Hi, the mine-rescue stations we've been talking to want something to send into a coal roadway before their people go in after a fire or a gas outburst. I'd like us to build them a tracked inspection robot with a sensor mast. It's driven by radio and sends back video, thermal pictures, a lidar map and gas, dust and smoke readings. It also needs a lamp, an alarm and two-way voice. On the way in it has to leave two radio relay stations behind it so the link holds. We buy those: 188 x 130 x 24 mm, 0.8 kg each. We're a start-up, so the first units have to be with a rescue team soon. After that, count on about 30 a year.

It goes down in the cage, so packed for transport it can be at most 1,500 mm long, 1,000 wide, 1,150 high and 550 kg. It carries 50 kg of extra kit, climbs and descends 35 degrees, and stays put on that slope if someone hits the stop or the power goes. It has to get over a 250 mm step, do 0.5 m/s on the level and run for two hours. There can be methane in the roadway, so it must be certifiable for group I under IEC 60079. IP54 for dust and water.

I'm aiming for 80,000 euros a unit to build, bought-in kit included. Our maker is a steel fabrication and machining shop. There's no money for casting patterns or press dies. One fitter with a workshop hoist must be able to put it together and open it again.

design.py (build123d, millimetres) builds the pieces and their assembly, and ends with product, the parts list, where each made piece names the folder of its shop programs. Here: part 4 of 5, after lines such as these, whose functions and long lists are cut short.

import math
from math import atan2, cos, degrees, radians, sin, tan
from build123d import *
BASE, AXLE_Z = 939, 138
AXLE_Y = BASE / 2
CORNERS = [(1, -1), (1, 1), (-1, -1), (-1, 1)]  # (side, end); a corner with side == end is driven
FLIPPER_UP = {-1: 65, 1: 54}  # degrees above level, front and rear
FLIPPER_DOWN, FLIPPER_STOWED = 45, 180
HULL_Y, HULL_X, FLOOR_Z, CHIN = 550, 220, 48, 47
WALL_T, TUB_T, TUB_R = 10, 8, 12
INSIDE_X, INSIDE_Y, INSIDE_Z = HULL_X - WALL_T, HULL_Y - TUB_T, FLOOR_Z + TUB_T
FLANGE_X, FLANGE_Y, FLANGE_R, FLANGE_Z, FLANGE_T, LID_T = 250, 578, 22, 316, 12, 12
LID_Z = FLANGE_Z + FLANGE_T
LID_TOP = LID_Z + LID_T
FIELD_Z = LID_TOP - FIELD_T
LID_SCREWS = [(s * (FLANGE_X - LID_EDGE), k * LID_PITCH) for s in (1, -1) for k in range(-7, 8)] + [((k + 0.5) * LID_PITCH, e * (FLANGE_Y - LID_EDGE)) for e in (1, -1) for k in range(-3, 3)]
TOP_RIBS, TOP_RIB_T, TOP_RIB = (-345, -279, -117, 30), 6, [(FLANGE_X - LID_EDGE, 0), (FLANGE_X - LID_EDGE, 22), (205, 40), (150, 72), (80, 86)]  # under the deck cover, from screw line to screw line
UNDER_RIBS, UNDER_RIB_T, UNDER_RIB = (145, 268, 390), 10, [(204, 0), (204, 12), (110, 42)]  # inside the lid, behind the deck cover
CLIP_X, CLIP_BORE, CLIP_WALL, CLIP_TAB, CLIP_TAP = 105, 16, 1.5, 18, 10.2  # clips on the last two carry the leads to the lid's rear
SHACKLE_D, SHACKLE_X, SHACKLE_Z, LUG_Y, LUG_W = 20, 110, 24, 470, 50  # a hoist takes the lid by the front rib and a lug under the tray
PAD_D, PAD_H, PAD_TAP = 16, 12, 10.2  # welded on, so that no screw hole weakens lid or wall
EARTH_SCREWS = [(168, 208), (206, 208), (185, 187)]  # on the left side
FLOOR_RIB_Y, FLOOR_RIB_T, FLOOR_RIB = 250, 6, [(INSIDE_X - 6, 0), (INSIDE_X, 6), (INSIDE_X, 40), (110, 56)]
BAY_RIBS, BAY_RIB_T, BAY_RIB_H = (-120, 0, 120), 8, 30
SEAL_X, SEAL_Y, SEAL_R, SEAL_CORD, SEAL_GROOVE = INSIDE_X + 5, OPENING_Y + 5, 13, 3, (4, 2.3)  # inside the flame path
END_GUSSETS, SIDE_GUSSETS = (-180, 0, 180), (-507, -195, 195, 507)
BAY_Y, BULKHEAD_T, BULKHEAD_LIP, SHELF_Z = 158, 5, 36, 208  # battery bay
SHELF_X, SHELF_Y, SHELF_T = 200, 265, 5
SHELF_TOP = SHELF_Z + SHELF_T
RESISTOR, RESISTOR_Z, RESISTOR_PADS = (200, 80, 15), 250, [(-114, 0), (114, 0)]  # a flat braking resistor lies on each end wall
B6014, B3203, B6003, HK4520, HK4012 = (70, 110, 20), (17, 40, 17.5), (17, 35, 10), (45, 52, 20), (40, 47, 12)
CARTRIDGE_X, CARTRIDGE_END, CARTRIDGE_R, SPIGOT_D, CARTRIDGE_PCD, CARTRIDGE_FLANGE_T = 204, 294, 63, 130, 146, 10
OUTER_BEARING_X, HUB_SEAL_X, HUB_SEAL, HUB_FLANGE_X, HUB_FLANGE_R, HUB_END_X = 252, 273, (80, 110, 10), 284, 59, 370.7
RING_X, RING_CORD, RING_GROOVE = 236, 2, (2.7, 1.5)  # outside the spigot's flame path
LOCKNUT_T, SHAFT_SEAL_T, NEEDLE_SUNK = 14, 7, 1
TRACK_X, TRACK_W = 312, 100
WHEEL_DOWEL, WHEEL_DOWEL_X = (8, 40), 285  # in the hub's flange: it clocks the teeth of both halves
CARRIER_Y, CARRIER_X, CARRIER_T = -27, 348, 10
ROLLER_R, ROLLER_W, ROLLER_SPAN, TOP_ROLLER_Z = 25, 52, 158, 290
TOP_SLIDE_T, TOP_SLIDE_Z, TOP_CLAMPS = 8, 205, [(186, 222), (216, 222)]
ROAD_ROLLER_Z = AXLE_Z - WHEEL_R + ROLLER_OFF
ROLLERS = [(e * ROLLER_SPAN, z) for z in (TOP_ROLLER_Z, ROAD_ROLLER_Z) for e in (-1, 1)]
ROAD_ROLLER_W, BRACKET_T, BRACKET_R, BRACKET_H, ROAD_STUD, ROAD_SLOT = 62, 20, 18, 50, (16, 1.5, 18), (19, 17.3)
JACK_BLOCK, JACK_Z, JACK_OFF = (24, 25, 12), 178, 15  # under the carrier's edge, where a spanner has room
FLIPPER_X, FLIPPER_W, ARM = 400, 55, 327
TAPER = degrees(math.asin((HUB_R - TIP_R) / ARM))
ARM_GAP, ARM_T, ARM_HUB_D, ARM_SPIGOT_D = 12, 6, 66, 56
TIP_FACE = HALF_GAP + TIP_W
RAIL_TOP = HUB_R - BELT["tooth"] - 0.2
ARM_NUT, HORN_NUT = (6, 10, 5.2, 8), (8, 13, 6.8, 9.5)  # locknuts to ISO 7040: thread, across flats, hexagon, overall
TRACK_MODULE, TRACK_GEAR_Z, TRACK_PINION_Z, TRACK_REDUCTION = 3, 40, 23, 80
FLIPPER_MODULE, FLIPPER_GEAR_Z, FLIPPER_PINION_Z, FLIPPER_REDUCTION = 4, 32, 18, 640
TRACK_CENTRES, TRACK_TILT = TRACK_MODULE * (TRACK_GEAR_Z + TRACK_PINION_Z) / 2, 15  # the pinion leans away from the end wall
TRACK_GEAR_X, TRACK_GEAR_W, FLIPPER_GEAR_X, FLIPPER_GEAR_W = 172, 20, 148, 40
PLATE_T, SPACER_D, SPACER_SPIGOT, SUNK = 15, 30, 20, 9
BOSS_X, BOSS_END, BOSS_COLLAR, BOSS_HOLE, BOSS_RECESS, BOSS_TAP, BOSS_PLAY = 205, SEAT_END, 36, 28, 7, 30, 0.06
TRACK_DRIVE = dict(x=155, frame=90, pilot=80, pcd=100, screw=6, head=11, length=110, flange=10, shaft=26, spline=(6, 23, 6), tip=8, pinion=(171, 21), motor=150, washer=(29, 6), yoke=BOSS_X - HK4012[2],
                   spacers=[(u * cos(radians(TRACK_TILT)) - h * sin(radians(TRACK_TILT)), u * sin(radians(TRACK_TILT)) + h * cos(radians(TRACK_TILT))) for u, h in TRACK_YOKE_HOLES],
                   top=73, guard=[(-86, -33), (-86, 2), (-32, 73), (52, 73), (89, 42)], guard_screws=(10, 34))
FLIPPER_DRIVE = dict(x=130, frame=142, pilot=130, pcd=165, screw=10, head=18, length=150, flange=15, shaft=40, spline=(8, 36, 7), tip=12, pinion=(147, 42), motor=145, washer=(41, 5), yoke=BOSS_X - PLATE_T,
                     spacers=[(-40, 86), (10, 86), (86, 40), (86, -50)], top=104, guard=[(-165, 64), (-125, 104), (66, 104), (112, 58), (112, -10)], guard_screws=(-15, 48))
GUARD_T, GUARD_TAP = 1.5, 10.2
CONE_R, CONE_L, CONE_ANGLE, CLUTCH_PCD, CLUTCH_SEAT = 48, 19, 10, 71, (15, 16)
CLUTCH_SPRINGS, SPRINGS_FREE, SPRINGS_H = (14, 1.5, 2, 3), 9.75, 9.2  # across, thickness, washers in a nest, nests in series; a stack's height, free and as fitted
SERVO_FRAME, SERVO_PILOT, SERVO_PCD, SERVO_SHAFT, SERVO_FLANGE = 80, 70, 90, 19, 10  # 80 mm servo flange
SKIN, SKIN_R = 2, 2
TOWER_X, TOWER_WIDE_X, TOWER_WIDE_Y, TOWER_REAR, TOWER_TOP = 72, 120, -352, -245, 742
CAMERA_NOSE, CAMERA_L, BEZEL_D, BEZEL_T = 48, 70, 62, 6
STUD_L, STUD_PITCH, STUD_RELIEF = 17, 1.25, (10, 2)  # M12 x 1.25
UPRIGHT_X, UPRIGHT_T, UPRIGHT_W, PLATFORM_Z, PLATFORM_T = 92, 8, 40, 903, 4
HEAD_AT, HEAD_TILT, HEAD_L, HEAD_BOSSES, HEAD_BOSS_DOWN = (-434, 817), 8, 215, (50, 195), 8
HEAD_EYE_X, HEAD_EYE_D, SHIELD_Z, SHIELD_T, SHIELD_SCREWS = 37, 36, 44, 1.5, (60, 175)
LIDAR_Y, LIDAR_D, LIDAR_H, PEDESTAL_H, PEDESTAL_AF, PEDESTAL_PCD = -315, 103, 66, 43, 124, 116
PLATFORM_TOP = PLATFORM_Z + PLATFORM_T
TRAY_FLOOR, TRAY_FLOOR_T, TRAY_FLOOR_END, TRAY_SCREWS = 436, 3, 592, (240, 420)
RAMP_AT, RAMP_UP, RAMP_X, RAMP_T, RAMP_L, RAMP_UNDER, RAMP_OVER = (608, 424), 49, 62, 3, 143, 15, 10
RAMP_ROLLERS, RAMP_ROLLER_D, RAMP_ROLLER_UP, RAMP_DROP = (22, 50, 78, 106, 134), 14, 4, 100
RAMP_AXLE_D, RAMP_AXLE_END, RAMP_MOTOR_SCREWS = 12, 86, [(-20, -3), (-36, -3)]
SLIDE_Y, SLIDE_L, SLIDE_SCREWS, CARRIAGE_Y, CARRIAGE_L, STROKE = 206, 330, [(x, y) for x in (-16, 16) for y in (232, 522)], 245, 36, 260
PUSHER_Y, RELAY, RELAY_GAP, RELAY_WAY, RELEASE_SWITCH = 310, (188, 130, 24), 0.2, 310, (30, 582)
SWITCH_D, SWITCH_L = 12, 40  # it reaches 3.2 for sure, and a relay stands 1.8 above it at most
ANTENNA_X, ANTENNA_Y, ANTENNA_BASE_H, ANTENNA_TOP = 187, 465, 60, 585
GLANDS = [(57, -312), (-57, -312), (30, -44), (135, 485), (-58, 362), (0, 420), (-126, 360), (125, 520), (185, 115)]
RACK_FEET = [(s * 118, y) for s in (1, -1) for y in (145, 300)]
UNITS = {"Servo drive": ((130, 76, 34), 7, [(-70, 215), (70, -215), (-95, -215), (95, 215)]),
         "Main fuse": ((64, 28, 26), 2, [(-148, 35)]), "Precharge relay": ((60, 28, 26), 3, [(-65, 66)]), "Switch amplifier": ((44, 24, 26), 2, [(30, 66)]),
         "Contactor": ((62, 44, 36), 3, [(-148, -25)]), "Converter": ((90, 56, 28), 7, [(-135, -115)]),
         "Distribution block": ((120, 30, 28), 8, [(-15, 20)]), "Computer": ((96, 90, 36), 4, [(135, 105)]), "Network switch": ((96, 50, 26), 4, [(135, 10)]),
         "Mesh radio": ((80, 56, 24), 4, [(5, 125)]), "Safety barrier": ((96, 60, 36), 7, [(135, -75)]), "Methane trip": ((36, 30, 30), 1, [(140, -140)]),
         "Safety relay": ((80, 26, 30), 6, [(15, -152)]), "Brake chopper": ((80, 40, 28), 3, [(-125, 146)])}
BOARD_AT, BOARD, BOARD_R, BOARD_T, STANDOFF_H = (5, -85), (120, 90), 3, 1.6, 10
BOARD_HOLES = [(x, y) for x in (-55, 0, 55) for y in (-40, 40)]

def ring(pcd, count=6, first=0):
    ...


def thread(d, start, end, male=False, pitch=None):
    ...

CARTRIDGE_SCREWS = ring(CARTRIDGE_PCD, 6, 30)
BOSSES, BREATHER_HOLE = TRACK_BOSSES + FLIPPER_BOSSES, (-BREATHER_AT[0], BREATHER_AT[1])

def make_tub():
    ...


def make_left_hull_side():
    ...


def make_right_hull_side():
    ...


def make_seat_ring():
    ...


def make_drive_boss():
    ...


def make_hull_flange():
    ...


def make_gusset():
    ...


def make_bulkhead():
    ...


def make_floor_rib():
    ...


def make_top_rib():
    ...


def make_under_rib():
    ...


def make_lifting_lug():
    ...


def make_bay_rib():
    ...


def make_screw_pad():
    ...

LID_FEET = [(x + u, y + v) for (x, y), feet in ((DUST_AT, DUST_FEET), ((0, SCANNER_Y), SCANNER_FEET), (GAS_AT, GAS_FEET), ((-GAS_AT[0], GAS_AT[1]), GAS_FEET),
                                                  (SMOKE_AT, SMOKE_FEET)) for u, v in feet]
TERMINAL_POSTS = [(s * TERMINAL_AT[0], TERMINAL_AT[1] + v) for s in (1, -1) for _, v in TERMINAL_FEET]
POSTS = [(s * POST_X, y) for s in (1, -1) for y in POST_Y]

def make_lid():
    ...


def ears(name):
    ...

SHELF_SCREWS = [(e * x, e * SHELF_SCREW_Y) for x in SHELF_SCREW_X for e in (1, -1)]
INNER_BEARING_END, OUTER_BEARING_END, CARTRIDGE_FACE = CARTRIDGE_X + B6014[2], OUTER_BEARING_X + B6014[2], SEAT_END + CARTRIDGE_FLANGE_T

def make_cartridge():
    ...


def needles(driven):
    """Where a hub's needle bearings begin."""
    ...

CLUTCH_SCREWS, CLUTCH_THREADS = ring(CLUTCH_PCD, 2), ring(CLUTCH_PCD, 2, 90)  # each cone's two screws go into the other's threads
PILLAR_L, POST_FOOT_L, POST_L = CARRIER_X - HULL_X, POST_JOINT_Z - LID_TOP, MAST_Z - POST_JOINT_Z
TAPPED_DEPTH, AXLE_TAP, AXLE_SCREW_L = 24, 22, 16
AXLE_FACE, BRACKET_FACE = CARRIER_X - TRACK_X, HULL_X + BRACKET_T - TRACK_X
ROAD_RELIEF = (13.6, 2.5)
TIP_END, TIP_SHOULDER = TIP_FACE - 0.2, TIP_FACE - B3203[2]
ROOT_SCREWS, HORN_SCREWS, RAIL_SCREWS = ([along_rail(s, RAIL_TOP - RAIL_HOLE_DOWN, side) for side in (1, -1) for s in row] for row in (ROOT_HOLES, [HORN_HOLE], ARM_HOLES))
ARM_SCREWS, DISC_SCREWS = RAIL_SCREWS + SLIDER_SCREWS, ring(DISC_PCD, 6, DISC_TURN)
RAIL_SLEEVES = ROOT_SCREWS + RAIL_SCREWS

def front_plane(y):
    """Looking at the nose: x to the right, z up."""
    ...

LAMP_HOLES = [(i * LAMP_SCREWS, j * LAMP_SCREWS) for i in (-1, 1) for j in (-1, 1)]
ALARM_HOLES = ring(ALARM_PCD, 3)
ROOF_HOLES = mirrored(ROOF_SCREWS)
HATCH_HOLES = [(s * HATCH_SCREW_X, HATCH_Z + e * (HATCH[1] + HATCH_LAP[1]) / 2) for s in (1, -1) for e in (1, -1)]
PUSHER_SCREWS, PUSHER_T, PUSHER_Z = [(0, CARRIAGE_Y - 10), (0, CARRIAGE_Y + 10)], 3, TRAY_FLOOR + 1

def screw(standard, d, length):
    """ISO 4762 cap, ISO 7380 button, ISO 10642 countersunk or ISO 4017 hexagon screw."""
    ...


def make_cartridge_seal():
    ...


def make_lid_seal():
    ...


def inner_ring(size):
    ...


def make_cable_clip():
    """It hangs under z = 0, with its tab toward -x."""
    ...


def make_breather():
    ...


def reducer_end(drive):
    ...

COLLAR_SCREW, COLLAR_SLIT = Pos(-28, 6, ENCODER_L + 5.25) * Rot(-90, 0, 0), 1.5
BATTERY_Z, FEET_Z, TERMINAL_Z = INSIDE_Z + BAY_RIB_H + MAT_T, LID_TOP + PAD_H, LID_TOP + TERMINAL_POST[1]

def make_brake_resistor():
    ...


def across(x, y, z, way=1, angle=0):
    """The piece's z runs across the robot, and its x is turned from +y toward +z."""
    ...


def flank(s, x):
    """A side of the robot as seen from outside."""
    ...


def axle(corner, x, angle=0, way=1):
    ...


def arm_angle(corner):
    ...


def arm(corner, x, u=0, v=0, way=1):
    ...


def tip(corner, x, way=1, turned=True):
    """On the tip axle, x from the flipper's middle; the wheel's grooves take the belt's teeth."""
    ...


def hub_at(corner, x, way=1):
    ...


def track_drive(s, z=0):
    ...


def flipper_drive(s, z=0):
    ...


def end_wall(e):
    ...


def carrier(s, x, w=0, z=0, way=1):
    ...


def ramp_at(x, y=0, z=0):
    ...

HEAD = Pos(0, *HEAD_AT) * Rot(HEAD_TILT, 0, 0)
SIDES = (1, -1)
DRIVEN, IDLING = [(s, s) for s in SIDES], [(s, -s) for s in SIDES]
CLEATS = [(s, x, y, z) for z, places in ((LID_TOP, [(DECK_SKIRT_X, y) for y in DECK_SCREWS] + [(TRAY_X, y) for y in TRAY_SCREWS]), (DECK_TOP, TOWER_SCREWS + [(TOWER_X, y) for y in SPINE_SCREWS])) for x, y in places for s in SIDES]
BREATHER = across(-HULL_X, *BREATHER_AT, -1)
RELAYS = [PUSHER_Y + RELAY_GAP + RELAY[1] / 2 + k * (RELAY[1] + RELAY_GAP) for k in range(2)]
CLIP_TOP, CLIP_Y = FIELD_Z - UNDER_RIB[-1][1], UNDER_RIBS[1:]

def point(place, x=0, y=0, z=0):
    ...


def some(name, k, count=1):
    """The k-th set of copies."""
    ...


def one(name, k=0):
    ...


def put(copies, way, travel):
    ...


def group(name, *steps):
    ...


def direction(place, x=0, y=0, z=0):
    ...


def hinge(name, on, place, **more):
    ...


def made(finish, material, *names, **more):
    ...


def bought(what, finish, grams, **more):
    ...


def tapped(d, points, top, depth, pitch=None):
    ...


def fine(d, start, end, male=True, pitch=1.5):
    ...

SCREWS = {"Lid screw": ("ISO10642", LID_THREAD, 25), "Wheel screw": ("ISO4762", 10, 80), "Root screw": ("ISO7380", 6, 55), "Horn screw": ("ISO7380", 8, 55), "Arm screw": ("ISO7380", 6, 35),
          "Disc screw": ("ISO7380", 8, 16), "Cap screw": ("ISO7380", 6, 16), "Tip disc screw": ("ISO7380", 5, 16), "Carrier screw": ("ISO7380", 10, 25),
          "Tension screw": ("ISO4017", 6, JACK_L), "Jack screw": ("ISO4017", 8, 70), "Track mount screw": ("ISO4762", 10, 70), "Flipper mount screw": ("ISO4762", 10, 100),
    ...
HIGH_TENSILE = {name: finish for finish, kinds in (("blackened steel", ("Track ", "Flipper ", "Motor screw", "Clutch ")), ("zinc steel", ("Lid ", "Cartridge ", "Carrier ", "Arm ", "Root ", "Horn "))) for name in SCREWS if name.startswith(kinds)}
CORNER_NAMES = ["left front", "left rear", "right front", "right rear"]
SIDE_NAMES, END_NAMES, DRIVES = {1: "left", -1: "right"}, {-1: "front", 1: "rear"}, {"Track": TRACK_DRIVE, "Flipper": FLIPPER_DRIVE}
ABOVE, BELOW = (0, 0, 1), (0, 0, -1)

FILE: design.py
def piece_list():
    black, yellow, steel, bright = "#17181a paint", "#f2b028 paint", "mild steel S235", "stainless steel"
    pieces = {**made(black, "structural steel S355", "Tub", "Left hull side", "Right hull side", "Seat ring", "Drive boss", "Hull flange", "Bulkhead", "Floor rib", "Bay rib",
                     "Lid", "Top rib", "Under rib", "Lifting lug", "Carrier", "Top slide", "Carrier pillar", "Roller bracket", "Post foot", "Rack foot", "Arm hub", "Arm root", "Arm plate"),
              **made(black, steel, "Gusset", "Screw pad", "Terminal post", "Jack block", "Hub disc", "Tip disc", "Shaft cap", "Arm packer", "Tip slider", "Mast plate", "Post socket", "Front upright", "Rear upright",
                     "Platform", "Rack", "Ramp", "Ramp axle", "Cleat"),
              **made("#8c9092 paint", steel, "Pedestal"), **made(yellow, steel, "Guide strip"),
              **made("blackened steel", "steel C45", "Cartridge", "Main wheel", "Flipper drive wheel", "Tip wheel", "Roller", "Road roller", "Roller spacer", "Roller sleeve", "Rail sleeve", "Horn sleeve", "Tip axle", "Bearing spacer", "Track drive spacer", "Flipper drive spacer"),
              **made("blackened steel", "steel C45", "Post", threads=fine(12, -STUD_RELIEF[1], -STUD_L, pitch=STUD_PITCH)), **made("blackened steel", "alloy steel 42CrMo4", "Top axle"),
              **made("blackened steel", "alloy steel 42CrMo4", "Roller axle", threads=fine(ROAD_STUD[0], BRACKET_FACE - ROAD_RELIEF[1], BRACKET_FACE - ROAD_STUD[2])),
              **made("steel", "alloy steel 42CrMo4", "Drive hub", "Idler hub", "Cross shaft"),
              **made("steel", "case-hardening steel 16MnCr5", "Track gear", "Track pinion", "Flipper gear", "Flipper pinion"),
              **made("zinc steel", steel, "Track pinion washer", "Flipper pinion washer", "Pusher"),
              **made("aluminium", "aluminium 7075-T6", "Track drive plate", "Flipper drive plate", "Yoke", "Track yoke"),  # light alloy only inside the hull, where no rock can strike it
              **made(yellow, "steel DC01", "Deck cover", "Deck front", "Deck back", "Nose block", "Tower steps", "Tower back", "Tower hatch", "Roof cover", "Left tower side", "Right tower side", "Spine cover", "Tray", "Tray cheek", "Tray floor", "Tray back"),
              **made(bright, "stainless steel 304", "Bezel", "Ramp roller", "Camera shield"), **made(bright, "stainless spring steel 301", "Detent", flexible=True),
              **made("bronze", "phosphor bronze", "Thrust washer", "Clutch cone"), **made("black plastic", "HDPE", "Slide rail"),
              **made("#2a2b2d rubber", "rubber CR", "Main track", "Flipper track"), **made("black rubber", "rubber CR", "Battery mat"), **made("dark grey foam", "foam", "Battery pad"),
              **made("brown plastic", "phenolic laminate", "Battery guide"),
              **made("aluminium", "aluminium 5052-H32", "Shelf", "Track guard", "Flipper guard"), **made("green", "FR4", "Control board"),
              **{name: {"bought": f"{standard} M{d}x{length}" + (" 12.9" if name == "Lid screw" else " 10.9") * (name in HIGH_TENSILE), "finish": HIGH_TENSILE.get(name, bright)} for name, (standard, d, length) in SCREWS.items()},
              "Arm nut": bought("locknut ISO 7040 M6, class 10, zinc flake", "zinc steel", 3, threads=[thread(6, (0, 0, 0), (0, 0, ARM_NUT[2]))]),
              "Horn nut": bought("locknut ISO 7040 M8, class 10, zinc flake", "zinc steel", 6, threads=[thread(8, (0, 0, 0), (0, 0, HORN_NUT[2]))]),
              "Jack nut": {"bought": "ISO4032 M8"}, "Clamp washer": {"bought": "ISO7089 M8"}, "Detent nut": {"bought": "ISO10511 M3"}, "Clinch nut": {"bought": "CLINCH M5"},
              "Switch nut": {"bought": "ISO4035 M12x1"}, "Lidar dowel": {"bought": "ISO2338 4x10"}, "Wheel dowel": {"bought": "ISO2338 {}x{}".format(*WHEEL_DOWEL)},
              "Clutch springs": bought(f"six conical spring washers DIN 6796 for M6, three nested pairs in series, preset, {SPRINGS_FREE} high when free", "blackened steel", 8.6, material="spring steel"),
              "Cable clip": bought(f"rubber-lined steel P-clip for {CLIP_BORE}", "zinc steel", 8),
              "Breather": bought("flameproof sintered breather M20 x 1.5 with hose tail", bright, 130, threads=fine(20, 0, -WALL_T)),
              "Roller pin": bought("brass grooved pin 4 x 12, grooved at one end", "brass", 1.3, material="brass C360"), "Cross pin": bought("spring pin 3 x 12", bright, 0.5),
              "Main track cords": bought("endless rubberised ply of 12 steel cords of 2 mm, 96 wide", "blackened steel", 520, material=steel),
              "Flipper track cords": bought("endless rubberised ply of 10 steel cords of 1.5 mm, 52 wide", "blackened steel", 105, material=steel),
              "Cartridge seal": bought("O-ring 126 x 2 NBR", "black rubber", 2, material="rubber NBR"), "Slot grommet": bought("oval grommet for a slot 78 x 16", "black rubber", 3, material="rubber CR"),
              "Tower gland": {"bought": "GLAND M12"}, "Gland nut": {"bought": "ISO4035 M12x1.5"},
              "Axle screw": bought("flanged button head screw M10 x 16", bright, 19, threads=[thread(10, (0, 0, 0), (0, 0, -AXLE_SCREW_L), True)]),
              "Lid seal": bought("O-ring 955 x 3 NBR", "black rubber", 27, material="rubber NBR"),
              "Standoff": bought("hexagon spacer M3 x 10, male and female", "brass", 2, threads=fine(3, 0, -SHELF_T, pitch=0.5) + fine(3, STANDOFF_H, 3, False, 0.5)),
              "Barrel nut": bought("cross dowel M6, 10 x 24", "zinc steel", 12, threads=[thread(6, (-5, 0, 0), (5, 0, 0))]),
              "Locknut": bought("self-locking bearing nut KMK14, M70 x 2", "steel", 280, threads=fine(70, 0, LOCKNUT_T, False, 2)),
              "Hub seal": bought("shaft seal 80 x 110 x 10 NBR", "black rubber", 70, material="rubber NBR"), "Shaft seal": bought("shaft seal 45 x 55 x 7 NBR", "black rubber", 12, material="rubber NBR"),
              "Needle bearing": bought("drawn cup needle bearing HK4520-2RS, 45 x 52 x 20, greased for life", "steel", 68),
              "Pinion bearing": bought("drawn cup needle bearing HK4012, 40 x 47 x 12, greased for life", "steel", 30),
              "Yoke bush": bought("PTFE-lined bush 50 x 55 x 15", "bronze", 48, material="phosphor bronze"), "Ramp bush": bought("flanged plastic bush 8 x 10 x 4", "grey plastic", 1, material="acetal (POM)"),
              "Hub key": bought("parallel key DIN 6885 B 20 x 12 x 25", "steel", 47),
              "Battery": bought("LiFePO4 battery pack 48 V 50 Ah in a flameproof (Ex d I) case of its own with two handles and a relief port, with BMS protection, thermistor, fused charge port "
                                "and a two-pole disconnect on an intrinsically safe trip loop", "#24467a paint", 35000),
              "Servo drive": bought("servo drive 48 V 35 A, 70 A peak, CANopen, two encoder inputs, 24 V logic supply, safe torque off and brake output fed from an inlet of their own", "dark grey paint", 520), "Main fuse": bought("fuse 100 A 80 V in holder", "black plastic", 120),
              "Precharge relay": bought("precharge relay 80 V with a 22 ohm 50 W resistor, coil 24 V 1 W", "black plastic", 110),
              "Safety relay": bought("safety relay with four force-guided 24 V 3 A contacts, coil 24 V 2 W", "#e8c21c plastic", 160),
              "Brake chopper": bought("brake chopper for a 48 V bus, on at 60 V, 30 A", "aluminium", 180), "Brake resistor": bought("flat aluminium-cased braking resistor 5 ohm 600 W with thermal switch", "aluminium", 550),
              "Switch amplifier": bought("isolating switch amplifier 24 V, intrinsically safe NAMUR input", "#2a5fb4 plastic", 80),
              "Contactor": bought("DC contactor 100 A 80 V, coil 24 V 4 W", "black plastic", 280), "Converter": bought("DC converter 48 V to 24 V 240 W, with a 10 A fuse in its lead", "aluminium", 300),
              "Distribution block": bought("distribution block, two poles, 125 A, four ways fused at 40 A and one at 30 A", "grey plastic", 200), "Computer": bought("fanless computer 24 V 20 W with inertial unit", "dark grey paint", 550),
              "Network switch": bought("Ethernet switch 24 V 4 W with PoE", "dark grey paint", 220), "Mesh radio": bought("mesh radio and remote control receiver with intrinsically safe aerial ports, PoE, 8 W", "aluminium", 180),
              "Safety barrier": bought("intrinsically safe supply and Ethernet barrier 24 V to 12 V, five isolated channels", "#2a5fb4 plastic", 400), "Methane trip": bought("intrinsically safe methane trip sensor 12 V, fed by the trip loop, which it opens at 0.5%", "grey plastic", 60),
              "Arm encoder": bought("hollow-shaft absolute encoder for a 45 shaft, 24 V, with clamping collar and torque tether", "aluminium", 220),
              "Release switch": bought("intrinsically safe NAMUR inductive switch M12 x 1, 8 V, flush, range 4", bright, 30, threads=fine(SWITCH_D, 0, 6 - SWITCH_L, pitch=1)),
              "Gland": bought("flameproof cable gland M20 x 1.5 with sealing ring", "#2b2b2e paint", 90, threads=fine(20, 0, -12)),
              "Stop button": bought("flameproof mushroom stop button M25 x 1.5, 24 V 5 A", "red plastic", 220, threads=fine(25, 0, -13)),
              "Isolator": bought("flameproof battery isolator switch M25 x 1.5, 48 V 100 A", "black plastic", 300, threads=fine(25, 0, -13)),
              "Charge socket": bought("flameproof charging socket M25 x 1.5 with cap, 58 V 15 A", "black plastic", 220, threads=fine(25, 0, -13)),
              "Antenna base": bought("flameproof antenna coupler M20 x 1.5, N socket", "black paint", 350, threads=fine(20, 0, -14) + fine(16, ANTENNA_BASE_H + 14, ANTENNA_BASE_H, pitch=1)),
              "Antenna": bought("fibreglass rod antenna 1.4 GHz, N plug", "white plastic", 90, threads=fine(16, 0, 14.5, False, 1)),
              "Whip antenna": bought("whip antenna 433 MHz on a magnet foot", "black paint", 30, material="ferrite magnet"),
              "Terminal box": bought("intrinsically safe terminal box 12 V 2 W with network switch and three outputs switched over the network, 7 sockets", "#2a5fb4 paint", 380),
              "Range scanner": bought("intrinsically safe laser range scanner 12 V 4 W", "black plastic", 350),
              "Gas detector": bought("three-channel gas detector 12 V 1 W", bright, 700), "Dust sensor": bought("mine dust sensor 12 V 2 W", "#17181f paint", 900),
              "Smoke sensor": bought("mine smoke sensor 12 V 1 W", "black plastic", 600), "Relay": bought("self-powered mesh relay station in a steel case", yellow, 800),
              "Loudspeaker": bought("mine network loudspeaker with amplifier and microphone 12 V 5 W", "#303234 paint", 1500, threads=tapped(6, ALARM_HOLES, 0, -12)),
              "Camera": bought("mine camera 12 V 2 W, M48 x 1.5 nose", bright, 450, threads=fine(CAMERA_NOSE, 0, SKIN + BEZEL_T - 1)),
              "Lamp": bought("mine LED lamp 12 V 7 W", bright, 900, threads=tapped(4, LAMP_HOLES, 0, 8)),
              "Alarm": bought("mine sound and light alarm 12 V 4 W", bright, 2200, threads=tapped(6, ALARM_HOLES, 0, -12)),
              "Thermal camera": bought("flameproof visible and thermal camera 12 V 6 W", bright, 4200, threads=[thread(6, (s * UPRIGHT_X, y, -HEAD_BOSS_DOWN), (s * (UPRIGHT_X - 14), y, -HEAD_BOSS_DOWN)) for s in SIDES for y in HEAD_BOSSES]
                                       + tapped(4, [(0, y) for y in SHIELD_SCREWS], SHIELD_Z, 9)),
              "Lidar": bought("intrinsically safe 16-line mine lidar 12 V 8 W", "aluminium", 780, threads=tapped(6, [(0, 0)], 0, -10)),
              "Ramp motor": bought("flameproof (Ex d I) worm gear motor 24 V 15 W 5 rpm, self-locking, with absolute encoder on its output", "black paint", 1500, threads=tapped(4, RAMP_MOTOR_SCREWS, 0, 8)),
              "Relay slide": bought(f"flameproof (Ex d I) lead screw actuator 24 V 12 W, {STROKE} stroke, 150 N, absolute encoder and limit switches inside its case", "black paint", 1900, threads=tapped(3, SLIDE_SCREWS, 0, 8))}
    pieces["Post foot"]["threads"] = tapped(12, [(0, 0)], POST_FOOT_L, TAPPED_DEPTH, STUD_PITCH)
    pieces["Roller bracket"]["threads"] = tapped(ROAD_STUD[0], [(0, 0)], BRACKET_T, BRACKET_T, ROAD_STUD[1])
    for name, drive, watts, top, brake, ratio, torque, grams, output in (("Track", TRACK_DRIVE, 680, 5600, 4, TRACK_REDUCTION, (160, 280), 3000, 750), ("Flipper", FLIPPER_DRIVE, 480, 3000, 1.5, FLIPPER_REDUCTION, (650, 1200), 10075, 1800)):
        pieces[f"{name} motor"] = bought(f"DC servo motor 48 V {watts} W at 3000 rpm, {top} rpm at most, with {brake} N m brake and multi-turn absolute encoder", "black paint", 1500 + 2 * watts)
        pieces[f"{name} reducer"] = bought(f"planetary reducer, frame {drive['frame']}, {ratio}:1, {torque[0]} N m rated, {torque[1]} peak, splined shaft", "aluminium", grams,
                                           threads=tapped(6, ring(SERVO_PCD, 4, 45), -drive["length"], -14) + tapped(drive["screw"], ring(drive["pcd"], 4, 45), 0, drive["flange"]))
        pieces[f"{name} rotor"] = bought(pieces[f"{name} motor"]["bought"], "steel", 700)
        pieces[f"{name} reducer input"] = bought(pieces[f"{name} reducer"]["bought"], "steel", 400)
        pieces[f"{name} reducer output"] = bought(pieces[f"{name} reducer"]["bought"], "steel", output, threads=tapped(drive["tip"], [(0, 0)], reducer_end(drive), 24))
    for name, what, grams in (("Hub bearing", "ball bearing 6014-2RS C3, 70 x 110 x 20", 600), ("Roller bearing", "ball bearing 6003-2RS, 17 x 35 x 10", 40),
                              *((name, "double-row angular contact ball bearing 3203-2RS, 17 x 40 x 17.5", 96) for name in ("Tip bearing", "Road bearing"))):
        pieces[f"{name} inner"], pieces[f"{name} outer"] = bought(what, "steel", round(0.3 * grams)), bought(what, "steel", round(0.7 * grams))
    for part, whole, finish, grams in (("Camera window", "Camera", "#30343a glass", 10), ("Lamp glass", "Lamp", "clear", 40), ("Alarm lens", "Alarm", "#7a1428 plastic", 8), ("Alarm pilot", "Alarm", "#7a1428 plastic", 2),
                                       ("Thermal window", "Thermal camera", "#2a2e28 glass", 15), ("Head glass", "Thermal camera", "clear", 10), ("Encoder rotor", "Arm encoder", "steel", 160),
                                       ("Lidar window", "Lidar", "#2f7484 plastic", 50), ("Ramp motor shaft", "Ramp motor", "steel", 40), ("Relay carriage", "Relay slide", "steel", 100)):
        pieces[part] = bought(pieces[whole]["bought"], finish, grams)
    pieces["Encoder rotor"]["threads"] = [thread(4, *(point(COLLAR_SCREW, z=-COLLAR_SCREW.position.Y - depth) for depth in (COLLAR_SLIT / 2, 13)))]
    pieces["Relay carriage"]["threads"] = tapped(4, PUSHER_SCREWS, TRAY_FLOOR_T + 1, 10)
    return pieces


def hub_name(corner):
    return one("Drive hub" if corner in DRIVEN else "Idler hub", SIDES.index(corner[0]))


def wheel_body(corner):
    return SIDE_NAMES[corner[0]] + (" track" if corner in DRIVEN else " idler")


def flipper_body(end):
    return END_NAMES[end] + " flippers"


def bearing(name, k):
    return [one(f"{name} inner", k), one(f"{name} outer", k)]


def needle_bearings(corner):
    return [one("Needle bearing", k) for k, (c, _) in enumerate(NEEDLES) if c == corner]


NEEDLES = [(c, x) for c in CORNERS for x in needles(c in DRIVEN)]
LID_PADS, WALL_PADS = some("Screw pad", 0, len(LID_FEET)), [one("Screw pad", len(LID_FEET) + k) for k in range(len(EARTH_SCREWS))]
TOP_COUNT, TIP_COUNT = 2 * len(SIDES), 2 * len(CORNERS)
LID_UNIT_SCREWS = len([p for name in UNITS for p in ears(name)])
TOP_SCREWS = LID_UNIT_SCREWS + len(LID_FEET) + len(TERMINAL_POSTS)
END_PADS, END_SCREWS = ([[one(name, first + 2 * n + j) for j in range(2)] for n in range(2)] for name, first in (("Screw pad", len(LID_PADS + WALL_PADS)), ("Unit screw", TOP_SCREWS + len(SHIELD_SCREWS))))
ARM_NUTS, COVER_HOLES, CLIPS = ARM_SCREWS + ROOT_SCREWS, len(HATCH_HOLES), [(s, y) for s in SIDES for y in CLIP_Y]
WALL_CLEATS, TETHER_SCREWS = ([one(name, first + n) for n in range(2)] for name, first in (("Cleat", len(CLEATS)), ("Cover screw", len(CLEATS) + 2 * COVER_HOLES)))
ROLLER_KINDS = [("Roller", "Roller bearing")] * 2 + [("Road roller", "Road bearing")] * 2

def mechanism():
    """Bodies, joints, couples and joins."""
    bodies, joints, couples, joins = {"hull": []}, [], [], []
    for n, s in enumerate(SIDES):
        name = flipper_body(-s)
        bodies[name] = [one("Cross shaft", n), one("Flipper gear", n), *some("Clutch cone", n, 2), *some("Clutch screw", n, 4), *some("Clutch springs", n, 4), one("Thrust washer", len(CORNERS) + n), one("Encoder rotor", n), one("Collar screw", n)]
        joins += [[one("Encoder rotor", n), one("Cross shaft", n), "clamp"]]
        joints.append(hinge(name, "hull", axle((s, -s), 0), axis=[-s, 0, 0], range=[-FLIPPER_DOWN - FLIPPER_UP[-s], FLIPPER_STOWED - FLIPPER_UP[-s]]))
    for k, corner in enumerate(CORNERS):
        s, e = corner
        n, wheel, flipper, label, sleeve = SIDES.index(s), wheel_body(corner), flipper_body(e), CORNER_NAMES[k], hub_name(corner)
        bodies[wheel] = [sleeve, *some("Hub bearing inner", k, 2), one("Bearing spacer", k), one("Locknut", k), *needle_bearings(corner), one("Shaft seal", k), *some("Main wheel", k, 2), one("Flipper drive wheel", k),
                         *some("Wheel screw", k, 6), one("Wheel dowel", k), *([one("Track gear", n), one("Hub key", n)] if corner in DRIVEN else [])]
        bodies[flipper] += [*(one(name, k) for name in ("Thrust washer", "Arm hub", "Arm root", "Arm packer", "Hub disc", "Tip slider", "Tip axle", "Barrel nut", "Tension screw", "Shaft cap", "Flipper track", "Flipper track cords")),
                            *(copy for name in ("Arm plate", "Slide rail", "Cap screw", "Horn screw", "Horn sleeve", "Horn nut", "Tip bearing inner", "Axle screw") for copy in some(name, k, 2)),
                            *some("Rail sleeve", k, len(RAIL_SLEEVES)), *some("Root screw", k, len(ROOT_SCREWS)), *some("Arm screw", k, len(ARM_SCREWS)), *some("Arm nut", k, len(ARM_NUTS)), *some("Disc screw", k, 6)]
        joints.append(hinge(wheel, "hull", axle(corner, TRACK_X)))
        for j, (half, way) in enumerate((("inner", -1), ("outer", 1)), 2 * k):
            bodies[f"{label} {half} tip"] = [one("Tip wheel", j), one("Tip bearing outer", j), one("Tip disc", j), *some("Tip disc screw", j, 6)]
            joints.append(hinge(f"{label} {half} tip", flipper, tip(corner, TIP_FACE - B3203[2] / 2, way)))
            couples.append({"follows": f"{label} {half} tip", "drive": wheel, "between": [one("Tip wheel", j), one("Flipper drive wheel", k)], "belt": one("Flipper track", k)})
            joins += [[one("Tip bearing outer", j), one("Tip wheel", j), "press"], [one("Hub bearing outer", j), one("Cartridge", k), "press"], [one("Hub bearing inner", j), sleeve, "press"]]
        joins += [[copy, sleeve, "press"] for copy in needle_bearings(corner)] + [[one("Flipper track", k), one("Flipper track cords", k), "overmould"]]
        joins += [[one("Hub seal", k), one("Cartridge", k), "press"], [one("Shaft seal", k), sleeve, "press"], [one("Wheel dowel", k), sleeve, "press"], [one("Tip axle", k), one("Tip slider", k), "press"],
                  [one("Arm hub", k), one("Arm root", k), "weld"]]
    for n, s in enumerate(SIDES):
        track, belt, wheel = wheel_body((s, s)), one("Main track", n), one("Main wheel", 2 * CORNERS.index((s, s)))
        couples.insert(0, {"follows": wheel_body((s, -s)), "drive": track, "between": [one("Main wheel", 2 * CORNERS.index((s, -s))), wheel], "belt": belt})
        for i, ((w, z), (kind, races)) in enumerate(zip(ROLLERS, ROLLER_KINDS)):
            j = 2 * n + i % 2
            name = f"{kind.lower()} {j + 1}"
            bodies[name] = [one(kind, j), *some(f"{races} outer", j, 2)]
            joints.append(hinge(name, "hull", carrier(s, TRACK_X, w, z)))
            couples.append({"follows": name, "drive": track, "between": [one(kind, j), wheel], "belt": belt})
            joins += [[copy, one(kind, j), "press"] for copy in bodies[name][1:]]
        for kind, driven, place, ratio, reduction in (("Track", track, track_drive(s), -TRACK_GEAR_Z / TRACK_PINION_Z, TRACK_REDUCTION), ("Flipper", flipper_body(-s), flipper_drive(s), s * FLIPPER_GEAR_Z / FLIPPER_PINION_Z, FLIPPER_REDUCTION)):
            part = lambda name: one(f"{kind} {name}", n)
            bodies[f"{driven} pinion"] = [part(name) for name in ("reducer output", "pinion", "pinion washer", "pinion screw")]
            bodies[f"{driven} motor"] = [part("rotor"), part("reducer input")]
            joints += [hinge(f"{driven} pinion", "hull", place), hinge(f"{driven} motor", "hull", place)]
            couples += [{"follows": f"{driven} pinion", "drive": driven, "ratio": ratio, "between": [part("pinion"), part("gear")]},
                        {"follows": f"{driven} motor", "drive": f"{driven} pinion", "ratio": reduction, "between": [part("reducer input"), part("reducer output")], "unit": True}]
            joins += [[copy, part("drive plate"), "press"] for copy in some(f"{kind} drive spacer", n, len(DRIVES[kind]["spacers"]))]
        joins += [[copy, one("Carrier", n), "weld"] for copy in some("Jack block", n, 2)] + [[one("Yoke bush", n), one("Yoke", n), "press"], [one("Pinion bearing", n), one("Track yoke", n), "press"], [belt, one("Main track cords", n), "overmould"]]
    bodies["ramp"] = ["Ramp-1", "Ramp axle-1", "Cross pin-1", "Ramp motor shaft-1", *some("Roller pin", 0, 2 * len(RAMP_ROLLERS))]
    bodies["pusher"] = ["Relay carriage-1", "Pusher-1", *some("Pusher screw", 0, 2)]
    joints += [hinge("ramp", "hull", ramp_at(0), range=[-RAMP_DROP, 0]),
               {"name": "pusher", "type": "slide", "on": "hull", "moves": "pusher", "at": [0, CARRIAGE_Y, TRAY_FLOOR], "axis": [0, 1, 0], "range": [0, STROKE], "after": {"ramp": -RAMP_UP, "relay 2": RELAY_WAY, "relay 1": RELAY_WAY}}]
    for k, y in enumerate(RAMP_ROLLERS):
        bodies[f"ramp roller {k + 1}"] = [one("Ramp roller", k)]
        joints.append(hinge(f"ramp roller {k + 1}", "ramp", ramp_at(0, y, RAMP_ROLLER_UP)))
    for k, y in enumerate(RELAYS):
        bodies[f"relay {k + 1}"] = [one("Relay", k)]
        joints.append({"name": f"relay {k + 1}", "type": "slide", "on": "hull", "moves": f"relay {k + 1}", "at": [0, y, TRAY_FLOOR], "axis": [0, 1, 0], "range": [0, RELAY_WAY], "comes_out": True,
                       "after": {"ramp": -RAMP_UP, **({} if k else {"relay 2": RELAY_WAY})}})
    sides = ["Left hull side-1", "Right hull side-1"]
    welds = [*((side, other) for side in sides for other in ("Tub-1", "Hull flange-1", *some("Bulkhead", 0, 2), *some("Floor rib", 0, 2))),
             *(("Tub-1", other) for other in ("Hull flange-1", *some("Bulkhead", 0, 2), *some("Floor rib", 0, 2), *some("Bay rib", 0, len(BAY_RIBS)))),
             *((rib, wall) for rib in some("Bay rib", 0, len(BAY_RIBS)) for wall in some("Bulkhead", 0, 2)), *((copy, sides[0]) for copy in WALL_PADS),
             *((one("Gusset", k), "Tub-1" if k < 6 else sides[k >= 10]) for k in range(14)), *((one("Gusset", k), "Hull flange-1") for k in range(14)),
             *((copy, side) for n, side in enumerate(sides) for name, count in (("Seat ring", 2), ("Drive boss", len(BOSSES)), ("Carrier pillar", 4), ("Roller bracket", 2)) for copy in some(name, n, count)),
             *((copy, "Lid-1") for copy in (*some("Post foot", 0, 4), *some("Rack foot", 0, len(RACK_FEET)), *some("Top rib", 0, len(TOP_RIBS)), *some("Under rib", 0, len(UNDER_RIBS)), "Lifting lug-1", *LID_PADS, *some("Terminal post", 0, len(TERMINAL_POSTS)))),
             *((copy, "Tub-1") for copy in WALL_CLEATS + END_PADS[0] + END_PADS[1]), *((copy, "Mast plate-1") for copy in some("Post socket", 0, len(POSTS))),
             ("Guide strip-1", "Tray-1"), ("Guide strip-2", "Tray cheek-1"),
             *((one("Cleat", k), "Lid-1" if z == LID_TOP else "Deck cover-1") for k, (_, _, _, z) in enumerate(CLEATS)),
             ("Deck front-1", "Deck cover-1"), ("Deck back-1", "Deck cover-1"), ("Nose block-1", "Deck front-1"), ("Ramp axle-1", "Ramp-1"),
             ("Tray cheek-1", "Tray-1"), *((part, wall) for part in ("Tray floor-1", "Tray back-1") for wall in ("Tray-1", "Tray cheek-1")),
             *((f"{side} tower side-1", other) for side in ("Left", "Right") for other in ("Tower steps-1", "Tower back-1")), *((f"{end} upright-{k}", "Mast plate-1") for end in ("Front", "Rear") for k in (1, 2))]
    joins += [[a, b, "weld"] for a, b in welds] + [[copy, "Ramp-1", "press"] for copy in some("Roller pin", 0, 2 * len(RAMP_ROLLERS))] + [["Ramp bush-1", "Tray-1", "press"], ["Whip antenna-1", "Lid-1", "magnet"]]
    joins += [[one("Battery mat", k), one("Bay rib", k), "glue"] for k in range(len(BAY_RIBS))] + [[copy, wall, "glue"] for k, wall in enumerate(some("Bulkhead", 0, 2) + sides) for copy in some("Battery guide", k, 2)]
    joins += [["Cross pin-1", other, "press"] for other in ("Ramp axle-1", "Ramp motor shaft-1")] + [[copy, "Shelf-1", "glue"] for copy in some("Battery pad", 0, 2)]
    joins += [[one("Slot grommet", n), f"{SIDE_NAMES[s].title()} tower side-1", "snap"] for n, s in enumerate(SIDES)]
    joins += [[copy, sheet, "press"] for k, sheet in enumerate(("Tower back-1", "Tower steps-1")) for copy in some("Clinch nut", k, COVER_HOLES)]
    return bodies, joints, couples, joins


def hull_steps():
    """Rings and bosses are welded all round into the flat side plates; the plates then go onto the tub."""
    sides = [step for n, s in enumerate(SIDES) for step in (group(f"{SIDE_NAMES[s]} side", f"{SIDE_NAMES[s].title()} hull side-1", put(some("Seat ring", n, 2), (s, 0, 0), 30), put(some("Drive boss", n, len(BOSSES)), (-s, 0, 0), 40)),
                                                            put(f"@{SIDE_NAMES[s]} side", (s, 0, 0), 30))]
    return [{"put": ["Tub-1"]}, *(put([WALL_CLEATS[1 - n], *END_PADS[n]], (0, -e, 0), 30) for n, e in enumerate(SIDES)), *sides,
            put(some("Floor rib", 0, 2), ABOVE, 280), put(some("Bulkhead", 0, 2), ABOVE, 280), put(some("Bay rib", 0, len(BAY_RIBS)), ABOVE, 280), put("Hull flange-1", ABOVE, 30),
            put(some("Gusset", 0, 3), (0, -1, 0), 40), put(some("Gusset", 1, 3), (0, 1, 0), 40), put(some("Gusset", 0, 14)[6:10], (1, 0, 0), 40), put(some("Gusset", 0, 14)[10:], (-1, 0, 0), 40),
            *(put(some("Carrier pillar", n, 4) + some("Roller bracket", n, 2), (s, 0, 0), 20) for n, s in enumerate(SIDES)), put(WALL_PADS, (1, 0, 0), 20), put(some("Earth screw", 0, len(EARTH_SCREWS)), (1, 0, 0), 15),
            put("Breather-1", (-1, 0, 0), 20), *(step for n, e in enumerate(SIDES) for step in ({"put": [one("Brake resistor", n)], "path": [[0, -20 * e, 0], [0, 0, 120]]}, put(END_SCREWS[n], (0, -e, 0), 20)))]


def cartridge_steps(corner):
    k, n, out, inward, name = CORNERS.index(corner), SIDES.index(corner[0]), (corner[0], 0, 0), (-corner[0], 0, 0), CORNER_NAMES[CORNERS.index(corner)]
    gear_steps = [put(one("Hub key", n), direction(hub_at(corner, 0), 1), 20), put(one("Track gear", n), inward, 60)] if corner in DRIVEN else []
    *inner, outer = needle_bearings(corner)
    return [group(f"{name} hub", hub_name(corner), *(put(copy, inward, 50) for copy in reversed(inner)), put(outer, out, 40), put(one("Shaft seal", k), out, 20), put(one("Wheel dowel", k), out, 90)),
            group(f"{name} cartridge", one("Cartridge", k), put(bearing("Hub bearing", 2 * k + 1), out, 50), put(one("Hub seal", k), out, 30), put(f"@{name} hub", out, 150), put(one("Bearing spacer", k), inward, 110),
                  put(bearing("Hub bearing", 2 * k), inward, 80), *gear_steps, put(one("Locknut", k), inward, 30), {"put": [one("Cartridge seal", k)], "in_place": "opened"}),
            put(f"@{name} cartridge", out, 290), put(some("Cartridge screw", k, 6), out, 160)]


def shaft_steps(n, s):
    """The gear is larger than the seat's bore: it is held against the idler hub while the shaft comes through from the far side. The encoder follows through the same bore."""
    out, far, name, cone = (s, 0, 0), (-s, 0, 0), f"{flipper_body(-s)} clutch", lambda j: one("Clutch cone", 2 * n + j)
    screws = [put(some(part, 2 * n + j, 2), way, 40) for j, way in enumerate((far, out)) for part in ("Clutch springs", "Clutch screw")]
    return [group(name, one("Flipper gear", n), put(cone(0), far, 30), put(cone(1), out, 30), *screws),
            {"put": [one("Thrust washer", len(CORNERS) + n)], "path": [[-5 * s, 0, 0], [0, 0, 240]]}, put("@" + name, ABOVE, 270), put(one("Cross shaft", n), far, 700),
            put([one("Arm encoder", n), one("Encoder rotor", n)], far, 340), put(TETHER_SCREWS[n], far, 15), put(one("Collar screw", n), ABOVE, 40)]


def drive_steps(kind, n, s):
    out, inward, part, first, count = (s, 0, 0), (-s, 0, 0), lambda name: one(f"{kind} {name}", n), n + 2 * (kind == "Flipper"), len(DRIVES[kind]["spacers"])
    name, (yoke, bush) = f"{SIDE_NAMES[s]} {kind.lower()} drive", (one(piece, n) for piece in (("Yoke", "Yoke bush") if kind == "Flipper" else ("Track yoke", "Pinion bearing")))
    way = [[-BOSS_RECESS * s, 0, 0], *([[0, 10 * s, 0], [-13 * s, 0, 0], [0, 0, 300]] if kind == "Flipper" else [[0, 0, 170]])]
    return [group(f"{name} yoke", yoke, put(bush, out, 20)),
            group(name, part("drive plate"), put(some(f"{kind} drive spacer", n, count), out, 20), put([part("reducer"), part("reducer input"), part("reducer output")], inward, 80), put(some(f"{kind} reducer screw", n, 4), out, 90),
                  put(part("pinion"), out, 80), put(part("pinion washer"), out, 30), put(part("pinion screw"), out, 40), put([part("motor"), part("rotor")], inward, 50), put(some("Motor screw", first, 4), inward, 180),
                  put(f"@{name} yoke", out, 30)),
            {"put": ["@" + name], "path": way}, put(some(f"{kind} mount screw", n, count), inward, 110), put(part("guard"), ABOVE, 220), put(some("Guard screw", first, 2), ABOVE, 15)]


def vulcanised(name, k):
    return group(f"{name} {k + 1}", one(f"{name} cords", k), put(one(name, k), (1, 0, 0), TRACK_W))


def running_gear_steps(n, s):
    out, inward, steps, pair = (s, 0, 0), (-s, 0, 0), [], (2 * n, 2 * n + 1)
    heads = [one("Axle screw", TIP_COUNT + TOP_COUNT + n * len(ROLLERS) + i) for i in range(len(ROLLERS))]
    for i, j in enumerate(pair):
        steps += [group(f"roller {j + 1}", one("Roller", j), put(bearing("Roller bearing", 2 * j), inward, 20), put(bearing("Roller bearing", 2 * j + 1), out, 20),
                        put(one("Top axle", j), out, 60), put(one("Axle screw", TIP_COUNT + j), inward, 25), put(one("Top slide", j), out, 15), put(heads[i], out, 25)),
                  group(f"road roller {j + 1}", one("Road roller", j), put(bearing("Road bearing", 2 * j), inward, 25), put(one("Roller sleeve", j), out, 50), put(bearing("Road bearing", 2 * j + 1), out, 25)),
                  put(one("Roller axle", j), out, 25), put(f"@road roller {j + 1}", out, 90), put(one("Roller spacer", j), out, 25)]
    steps.append(group(f"{SIDE_NAMES[s]} carrier", one("Carrier", n), put(some("Jack block", n, 2), inward, 30),
                       *(step for j in pair for step in (group(f"jack {j + 1}", one("Jack screw", j), put(one("Jack nut", j), ABOVE, 45)), put(f"@jack {j + 1}", BELOW, 35))),
                       *(put(f"@roller {j + 1}", inward, 30) for j in pair), put(some("Clamp washer", n, 4), out, 10), put(some("Clamp screw", n, 4), out, 25)))
    return [*steps, put([one("Main wheel", 2 * k) for k in pair], out, 180), put(f"@{SIDE_NAMES[s]} carrier", out, 90), put(some("Carrier screw", n, 4) + heads[2:], out, 35),
            vulcanised("Main track", n), put(f"@Main track {n + 1}", out, 180), put([one("Main wheel", 2 * k + 1) for k in pair], out, 130), put([one("Flipper drive wheel", k) for k in pair], out, 110), put(some("Wheel screw", n, 12), out, 100)]


def flipper_steps(k, corner):
    out, inward, name, place = (corner[0], 0, 0), (-corner[0], 0, 0), CORNER_NAMES[k], arm(corner, 0)
    return [group(f"{name} tensioner", one("Barrel nut", k), put(one("Tension screw", k), direction(place, -1), 40)), group(f"{name} slider", one("Tip slider", k), put(one("Tip axle", k), out, 50)),
            group(f"{name} inner tip", one("Tip wheel", 2 * k), put(bearing("Tip bearing", 2 * k), inward, 20), put(one("Tip disc", 2 * k), inward, 10), put(some("Tip disc screw", 2 * k, 6), inward, 25)),
            group(f"{name} outer tip", one("Tip wheel", 2 * k + 1), put(bearing("Tip bearing", 2 * k + 1), out, 20)), group(f"{name} root", one("Arm root", k), put(one("Arm hub", k), inward, 20)),
            group(f"{name} arm", one("Arm plate", 2 * k), put(f"@{name} tensioner", out, 30), put(f"@{name} slider", out, 40), put(some("Slide rail", k, 2), out, 30),
                  put(some("Rail sleeve", k, len(RAIL_SLEEVES)) + some("Horn sleeve", k, 2), out, 30), put(one("Arm plate", 2 * k + 1), out, 30),
                  put(one("Arm packer", k), out, 10), put(f"@{name} root", out, 60), put(some("Arm screw", k, len(ARM_SCREWS)) + some("Root screw", k, len(ROOT_SCREWS)) + some("Horn screw", k, 2), out, 60),
                  put(some("Arm nut", k, len(ARM_NUTS)) + some("Horn nut", k, 2), inward, 20), put(f"@{name} inner tip", inward, 25), put(f"@{name} outer tip", out, 25),
                  *(put(one("Axle screw", 2 * k + j), way, 25) for j, way in enumerate((inward, out)))),
            put(one("Thrust washer", k), out, 70), put(f"@{name} arm", out, 80), put(one("Shaft cap", k), out, 10), put(some("Cap screw", k, 2), out, 25),
            vulcanised("Flipper track", k), put(f"@Flipper track {k + 1}", out, 80), put([one("Hub disc", k), one("Tip disc", 2 * k + 1)], out, 20), put(some("Disc screw", k, 6) + some("Tip disc screw", 2 * k + 1, 6), out, 30)]


def electrics_steps():
    units = [one(name, k) for name, (_, _, places) in UNITS.items() for k in range(len(places))]
    return [put(some("Battery mat", 0, len(BAY_RIBS)) + some("Battery guide", 0, 8), ABOVE, 290), put("Battery-1", ABOVE, 290),
            group("shelf", "Shelf-1", put(some("Battery pad", 0, 2), BELOW, 15), put(units, ABOVE, 20), put(some("Unit screw", 0, LID_UNIT_SCREWS), ABOVE, 50), put(some("Standoff", 0, len(BOARD_HOLES)), ABOVE, 15), put("Control board-1", ABOVE, 20), put(some("Board screw", 0, len(BOARD_HOLES)), ABOVE, 15)),
            put("@shelf", ABOVE, 140), put(some("Shelf screw", 0, len(SHELF_SCREWS)), ABOVE, 130),
            group("lid", "Lid-1", put(some("Under rib", 0, len(UNDER_RIBS)), BELOW, 10), put(LID_PADS + some("Cleat", 0, 10) + some("Post foot", 0, 4) + some("Rack foot", 0, len(RACK_FEET)) + some("Terminal post", 0, 4), ABOVE, 10), put(some("Top rib", 0, len(TOP_RIBS)) + ["Lifting lug-1"], ABOVE, 10),
                  put(some("Gland", 0, len(GLANDS)) + some("Antenna base", 0, 2) + ["Stop button-1", "Isolator-1", "Charge socket-1"], ABOVE, 35),
                  put(some("Cable clip", 0, len(CLIPS)), BELOW, 10), put(some("Guard screw", 2, len(CLIPS)), BELOW, 15)),
            put("Lid seal-1", ABOVE, 10), put("@lid", ABOVE, 70), put(some("Lid screw", 0, len(LID_SCREWS)), ABOVE, 35),
            put(["Dust sensor-1", "Smoke sensor-1", "Range scanner-1", "Gas detector-1", "Gas detector-2", "Terminal box-1", "Terminal box-2"], ABOVE, 20), put(some("Unit screw", 0, TOP_SCREWS)[LID_UNIT_SCREWS:], ABOVE, 110)]


def top_steps():
    front, rear, left, right = (0, -1, 0), (0, 1, 0), (1, 0, 0), (-1, 0, 0)
    unit_screws = some("Unit screw", 0, TOP_SCREWS + 2)[-2:]
    cover_screws = lambda first, last: [put(some("Cover screw", 0, last)[first + j::2], way, 15) for j, way in enumerate((left, right))]
    camera, hand_screws = lambda k: [one("Camera", k), one("Camera window", k)], some("Cover screw", 0, len(CLEATS) + 2 * COVER_HOLES)[len(CLEATS):]
    return [group("deck", "Deck cover-1", put("Deck front-1", front, 110), put("Deck back-1", rear, 10), put("Nose block-1", front, 20), put(some("Cleat", 0, 18)[10:], ABOVE, 10)), put("@deck", ABOVE, 170), *cover_screws(0, 6),
            group("tower back", "Tower back-1", put(some("Clinch nut", 0, COVER_HOLES), front, 5)),
            group("tower", "Tower steps-1", put(some("Clinch nut", 1, COVER_HOLES), BELOW, 5), put("Left tower side-1", left, 60), put("Right tower side-1", right, 60), put("@tower back", rear, 10),
                  put(some("Slot grommet", 0, 2), front, 10), put(some("Tower gland", 0, 2), ABOVE, 15), put(some("Gland nut", 0, 2), BELOW, 15), put("Tower gland-3", rear, 15), put("Gland nut-3", front, 15),
                  {"put": ["Lamp-1", "Lamp glass-1"], "path": [[0, 30, 0], [0, 0, -300]]}, put(some("Lamp screw", 0, 4), front, 20),
                  {"put": camera(1), "path": [[0, 12, 0], [0, 0, -170]]}, {"put": camera(0), "path": [[0, 12, 0], [0, 0, -80]]}, put(some("Bezel", 0, 2), front, 15),
                  put(["Alarm-1", "Alarm lens-1", "Alarm lens-2", "Alarm pilot-1"], left, 20), put(some("Alarm screw", 0, 3), right, 20), put("Loudspeaker-1", right, 20), put(some("Alarm screw", 1, 3), left, 20)),
            put("Spine cover-1", ABOVE, 60), *cover_screws(14, 18), put("@tower", ABOVE, 60), *cover_screws(10, 14),
            put("Tower hatch-1", rear, 10), put(hand_screws[:COVER_HOLES], rear, 15), put("Roof cover-1", ABOVE, 30), put(hand_screws[COVER_HOLES:], ABOVE, 15),
            put(some("Post", 0, 4), ABOVE, 20), group("mast", "Mast plate-1", put(some("Post socket", 0, 4), BELOW, 10), put(some("Front upright", 0, 2) + some("Rear upright", 0, 2), ABOVE, 10)), put("@mast", ABOVE, 20), put(some("Mast screw", 0, 4), ABOVE, 35),
            group("head", {"put": ["Thermal camera-1", "Thermal window-1", "Head glass-1"]}, put("Camera shield-1", direction(HEAD, z=1), 50), put(unit_screws, direction(HEAD, z=1), 15)),
            put("@head", ABOVE, 140), put(some("Head screw", 0, 2), left, 30), put(some("Head screw", 1, 2), right, 30),
            group("lidar", "Pedestal-1", put("Tower gland-4", rear, 15), put(some("Lidar dowel", 0, 2), ABOVE, 10), put(["Lidar-1", "Lidar window-1"], ABOVE, 10), put("Lidar screw-1", BELOW, 60), put("Platform-1", BELOW, 10), put(some("Pedestal screw", 0, 4), BELOW, 20)),
            put("@lidar", ABOVE, 20), put(some("Platform screw", 0, 4), ABOVE, 20),
            group("ramp", "Ramp-1", put("Ramp axle-1", left, 170), put(some("Ramp roller", 0, len(RAMP_ROLLERS)), direction(ramp_at(0), z=1), 25),
                  *(put(some("Roller pin", k, len(RAMP_ROLLERS)), way, 20) for k, way in enumerate((left, right)))),
            group("tray", "Tray-1", put("Tray cheek-1", right, 10), put("Tray floor-1", ABOVE, 50), put("Tray back-1", BELOW, 100), put(some("Guide strip", 0, 2), ABOVE, 20),
                  put("Ramp bush-1", right, 10), put(["Relay slide-1", "Relay carriage-1"], BELOW, 100), put(some("Slide screw", 0, 8), ABOVE, 50),
                  {"put": some("Detent", 0, 2), "path": [[0, 0, -10], [0, 110, 0]]}, put(some("Detent nut", 0, 4), BELOW, 100),
                  put("Pusher-1", ABOVE, 50), put(some("Pusher screw", 0, 2), ABOVE, 50), put("Release switch-1", BELOW, 100), put("Switch nut-1", BELOW, 45), {"put": camera(2), "path": [[0, -12, 0], [0, 0, -80]]}, put("Bezel-3", rear, 15),
                  put("Relay-1", rear, 300), put("Relay-2", rear, 170), {"put": ["@ramp"], "path": [[-6, 0, 0], [0, 40, 0]]}, put(["Ramp motor-1", "Ramp motor shaft-1"], right, 40), {"put": some("Motor mount screw", 0, 2), "path": [[15, 0, 0], [0, 0, -30]]}, put("Cross pin-1", direction(ramp_at(0), y=1), 15)),
            put("@tray", ABOVE, 60), *cover_screws(6, 10), put(some("Antenna", 0, 2) + ["Whip antenna-1"], ABOVE, 25),
            put("Rack-1", ABOVE, 20), put(some("Mast screw", 1, 4), ABOVE, 35)]


def order():
    steps = hull_steps()
    for n, s in enumerate(SIDES):
        steps += cartridge_steps((s, -s)) + shaft_steps(n, s) + cartridge_steps((-s, -s))
    steps += [step for kind in ("Flipper", "Track") for n, s in enumerate(SIDES) for step in drive_steps(kind, n, s)]
    steps += [step for n, s in enumerate(SIDES) for step in running_gear_steps(n, s)]
    steps += [step for k, corner in enumerate(CORNERS) for step in flipper_steps(k, corner)]
    return steps + electrics_steps() + top_steps()


if __name__ == "__main__":
    bolt = {name: screw(*size) for name, size in SCREWS.items()}

    def each(piece, places):
        return [place * piece for place in places]

    def on(place, points, z=0):
        return [place * Pos(x, y, z) for x, y in points]

    FLIP = Rot(180, 0, 0)
    TIPS = [(c, way) for c in CORNERS for way in (-1, 1)]
    TOP_PLACES, ROAD_PLACES = ([carrier(s, TRACK_X, w, z) for s in SIDES for w, z in pair] for pair in (ROLLERS[:2], ROLLERS[2:]))
    HUB_BEARINGS = [axle(c, x) for c in CORNERS for x in (CARTRIDGE_X, OUTER_BEARING_X)]
    ROLLER_BEARINGS = [place * Pos(0, 0, z) for place in TOP_PLACES for z in (-ROLLER_W / 2, ROLLER_W / 2 - B6003[2])]
    ROAD_BEARINGS = [place * Pos(0, 0, z) for place in ROAD_PLACES for z in (-ROAD_ROLLER_W / 2, ROAD_ROLLER_W / 2 - B3203[2])]
    TIP_BEARINGS = [tip(c, TIP_SHOULDER, way) for c, way in TIPS]
    AXLE_ENDS = [tip(c, TIP_FACE, way) for c, way in TIPS] + [place * FLIP * Pos(0, 0, ROLLER_W / 2) for place in TOP_PLACES]
    ROLLER_HEADS = [carrier(s, CARRIER_X + CARRIER_T * (z == ROAD_ROLLER_Z), w, z) for s in SIDES for w, z in ROLLERS]
    TOP_SLIDES = [carrier(s, CARRIER_X - TOP_SLIDE_T / 2) * Rot(0, 90 - 90 * e, 0) for s in SIDES for e in (-1, 1)]
    CLAMPS = [carrier(s, CARRIER_X + CARRIER_T, e * w, z) for s in SIDES for e in (-1, 1) for w, z in TOP_CLAMPS]
    MAIN_TRACKS = [across(s * TRACK_X, 0, AXLE_Z) for s in SIDES]
    FLIPPER_TRACKS = [across(s * FLIPPER_X, e * AXLE_Y, AXLE_Z, 1, arm_angle((s, e))) for s, e in CORNERS]
    JACKS = [carrier(s, CARRIER_X + CARRIER_T, w, JACK_Z) * Rot(-90, 0, 0) for s in SIDES for w, _ in ROLLERS[:2]]
    RESISTOR_FEET = [p for end in SIDES for p in on(end_wall(end), RESISTOR_PADS)]
    JACK_HEAD = TOP_SLIDE_Z - SCREWS["Jack screw"][2] - JACK_Z
    ARM_PLATES = [arm(c, FLIPPER_X + way * ARM_GAP / 2, way=way) for c, way in TIPS]
    CONES = [p for c in IDLING for p in (arm(c, FLIPPER_GEAR_X), arm(c, FLIPPER_GEAR_X + FLIPPER_GEAR_W, way=-1) * Rot(0, 0, 90))]
    CLUTCH_SEATS = [p * FLIP for cone in CONES for p in on(cone, CLUTCH_SCREWS, CLUTCH_SEAT[1])]
    GUARD_HEADS = [place(s) * Pos(u, drive["top"] + GUARD_T, PLATE_T / 2) * Rot(-90, 0, 0) for place, drive in ((track_drive, TRACK_DRIVE), (flipper_drive, FLIPPER_DRIVE)) for s in SIDES for u in drive["guard_screws"]]
    TRACK_YOKES = [track_drive(s, TRACK_DRIVE["yoke"] - TRACK_DRIVE["x"]) * Rot(0, 0, TRACK_TILT) for s in SIDES]
    FLIPPER_YOKES = [flipper_drive(s, FLIPPER_DRIVE["yoke"] - FLIPPER_DRIVE["x"]) for s in SIDES]
    CLIP_PLACES = [Pos(s * CLIP_X, y, CLIP_TOP) * Rot(0, 0, 90 - 90 * s) for s, y in CLIPS]
    HAND_COVERS = [*(p * FLIP for p in on(front_plane(TOWER_REAR).location, HATCH_HOLES)), *on(Pos(0, 0, TOWER_TOP), ROOF_HOLES)]
    RAILS = [arm(c, FLIPPER_X, way=way) * Rot(0, 0, -TAPER) * Pos(0, RAIL_TOP) for c in CORNERS for way in (1, -1)]
    GUSSETS = [Pos(x, e * HULL_Y, FLANGE_Z) * Rot(0, 0, 90 * e) * Rot(90, 0, 0) for e in (-1, 1) for x in END_GUSSETS] + [Pos(s * HULL_X, y, FLANGE_Z) * Rot(0, 0, 90 - 90 * s) * Rot(90, 0, 0) for s in SIDES for y in SIDE_GUSSETS]
    LIDAR_PLACE, FLOOR_UNDER = Pos(0, LIDAR_Y, PLATFORM_TOP + PEDESTAL_H), Pos(0, 0, TRAY_FLOOR - TRAY_FLOOR_T)
    LID, FEET, SHELF, HERE = Pos(0, 0, LID_TOP), Pos(0, 0, FEET_Z), Pos(0, 0, SHELF_TOP), Location()
    ENDS, UPRIGHT = [HERE, Rot(0, 0, 180)], Rot(90, 0, 0)
    BAY_WALLS = [end * Rot(0, 0, angle) * Pos(0, reach) * UPRIGHT for angle, reach in ((0, BAY_Y), (-90, INSIDE_X)) for end in ENDS]

    assembly = Compound(children=[
        HERE * make_tub(),  # Tub-1
        flank(1, INSIDE_X) * make_left_hull_side(),  # Left hull side-1
        flank(-1, INSIDE_X) * make_right_hull_side(),  # Right hull side-1
        *each(make_seat_ring(), [axle(c, HULL_X) for c in CORNERS]),  # Seat ring
        *each(make_drive_boss(), [p * FLIP for s in SIDES for p in on(flank(s, INSIDE_X), BOSSES)]),  # Drive boss
        Pos(0, 0, FLANGE_Z) * make_hull_flange(),  # Hull flange-1
        *each(make_gusset(), GUSSETS),  # Gusset
        *each(make_bulkhead(), [end * Pos(0, BAY_Y) for end in ENDS]),  # Bulkhead
        *each(make_floor_rib(), [end * Pos(0, FLOOR_RIB_Y, INSIDE_Z) * UPRIGHT for end in ENDS]),  # Floor rib

        *each(make_bay_rib(), [Pos(x, 0, INSIDE_Z) for x in BAY_RIBS]),  # Bay rib
        Pos(0, 0, LID_Z - SEAL_GROOVE[1] + SEAL_CORD / 2) * make_lid_seal(),  # Lid seal-1
        Pos(0, 0, LID_Z) * make_lid(),  # Lid-1
        *each(make_top_rib(), [Pos(0, y, LID_TOP) * UPRIGHT for y in TOP_RIBS]),  # Top rib
        *each(make_under_rib(), [Pos(0, y, FIELD_Z) * FLIP * UPRIGHT for y in UNDER_RIBS]),  # Under rib
        *each(make_cable_clip(), CLIP_PLACES),  # Cable clip
        across(0, LUG_Y, LID_TOP) * make_lifting_lug(),  # Lifting lug-1
        *each(make_screw_pad(), on(LID, LID_FEET) + on(flank(1, HULL_X), EARTH_SCREWS) + RESISTOR_FEET),  # Screw pad
        *each(bolt["Earth screw"], on(flank(1, HULL_X), EARTH_SCREWS, PAD_H)),  # Earth screw
        *each(bolt["Lid screw"], on(LID, LID_SCREWS)),  # Lid screw
        BREATHER * make_breather(),  # Breather-1
        *each(make_brake_resistor(), [end_wall(end) for end in SIDES]),  # Brake resistor
        *each(make_cartridge(), [axle(c, CARTRIDGE_X) for c in CORNERS]),  # Cartridge
        *each(make_cartridge_seal(), [axle(c, RING_X + RING_GROOVE[0] / 2) for c in CORNERS]),  # Cartridge seal
        *each(bolt["Cartridge screw"], [p for c in CORNERS for p in on(axle(c, CARTRIDGE_FACE), CARTRIDGE_SCREWS)]),  # Cartridge screw
        *each(inner_ring(B6014), HUB_BEARINGS),  # Hub bearing inner
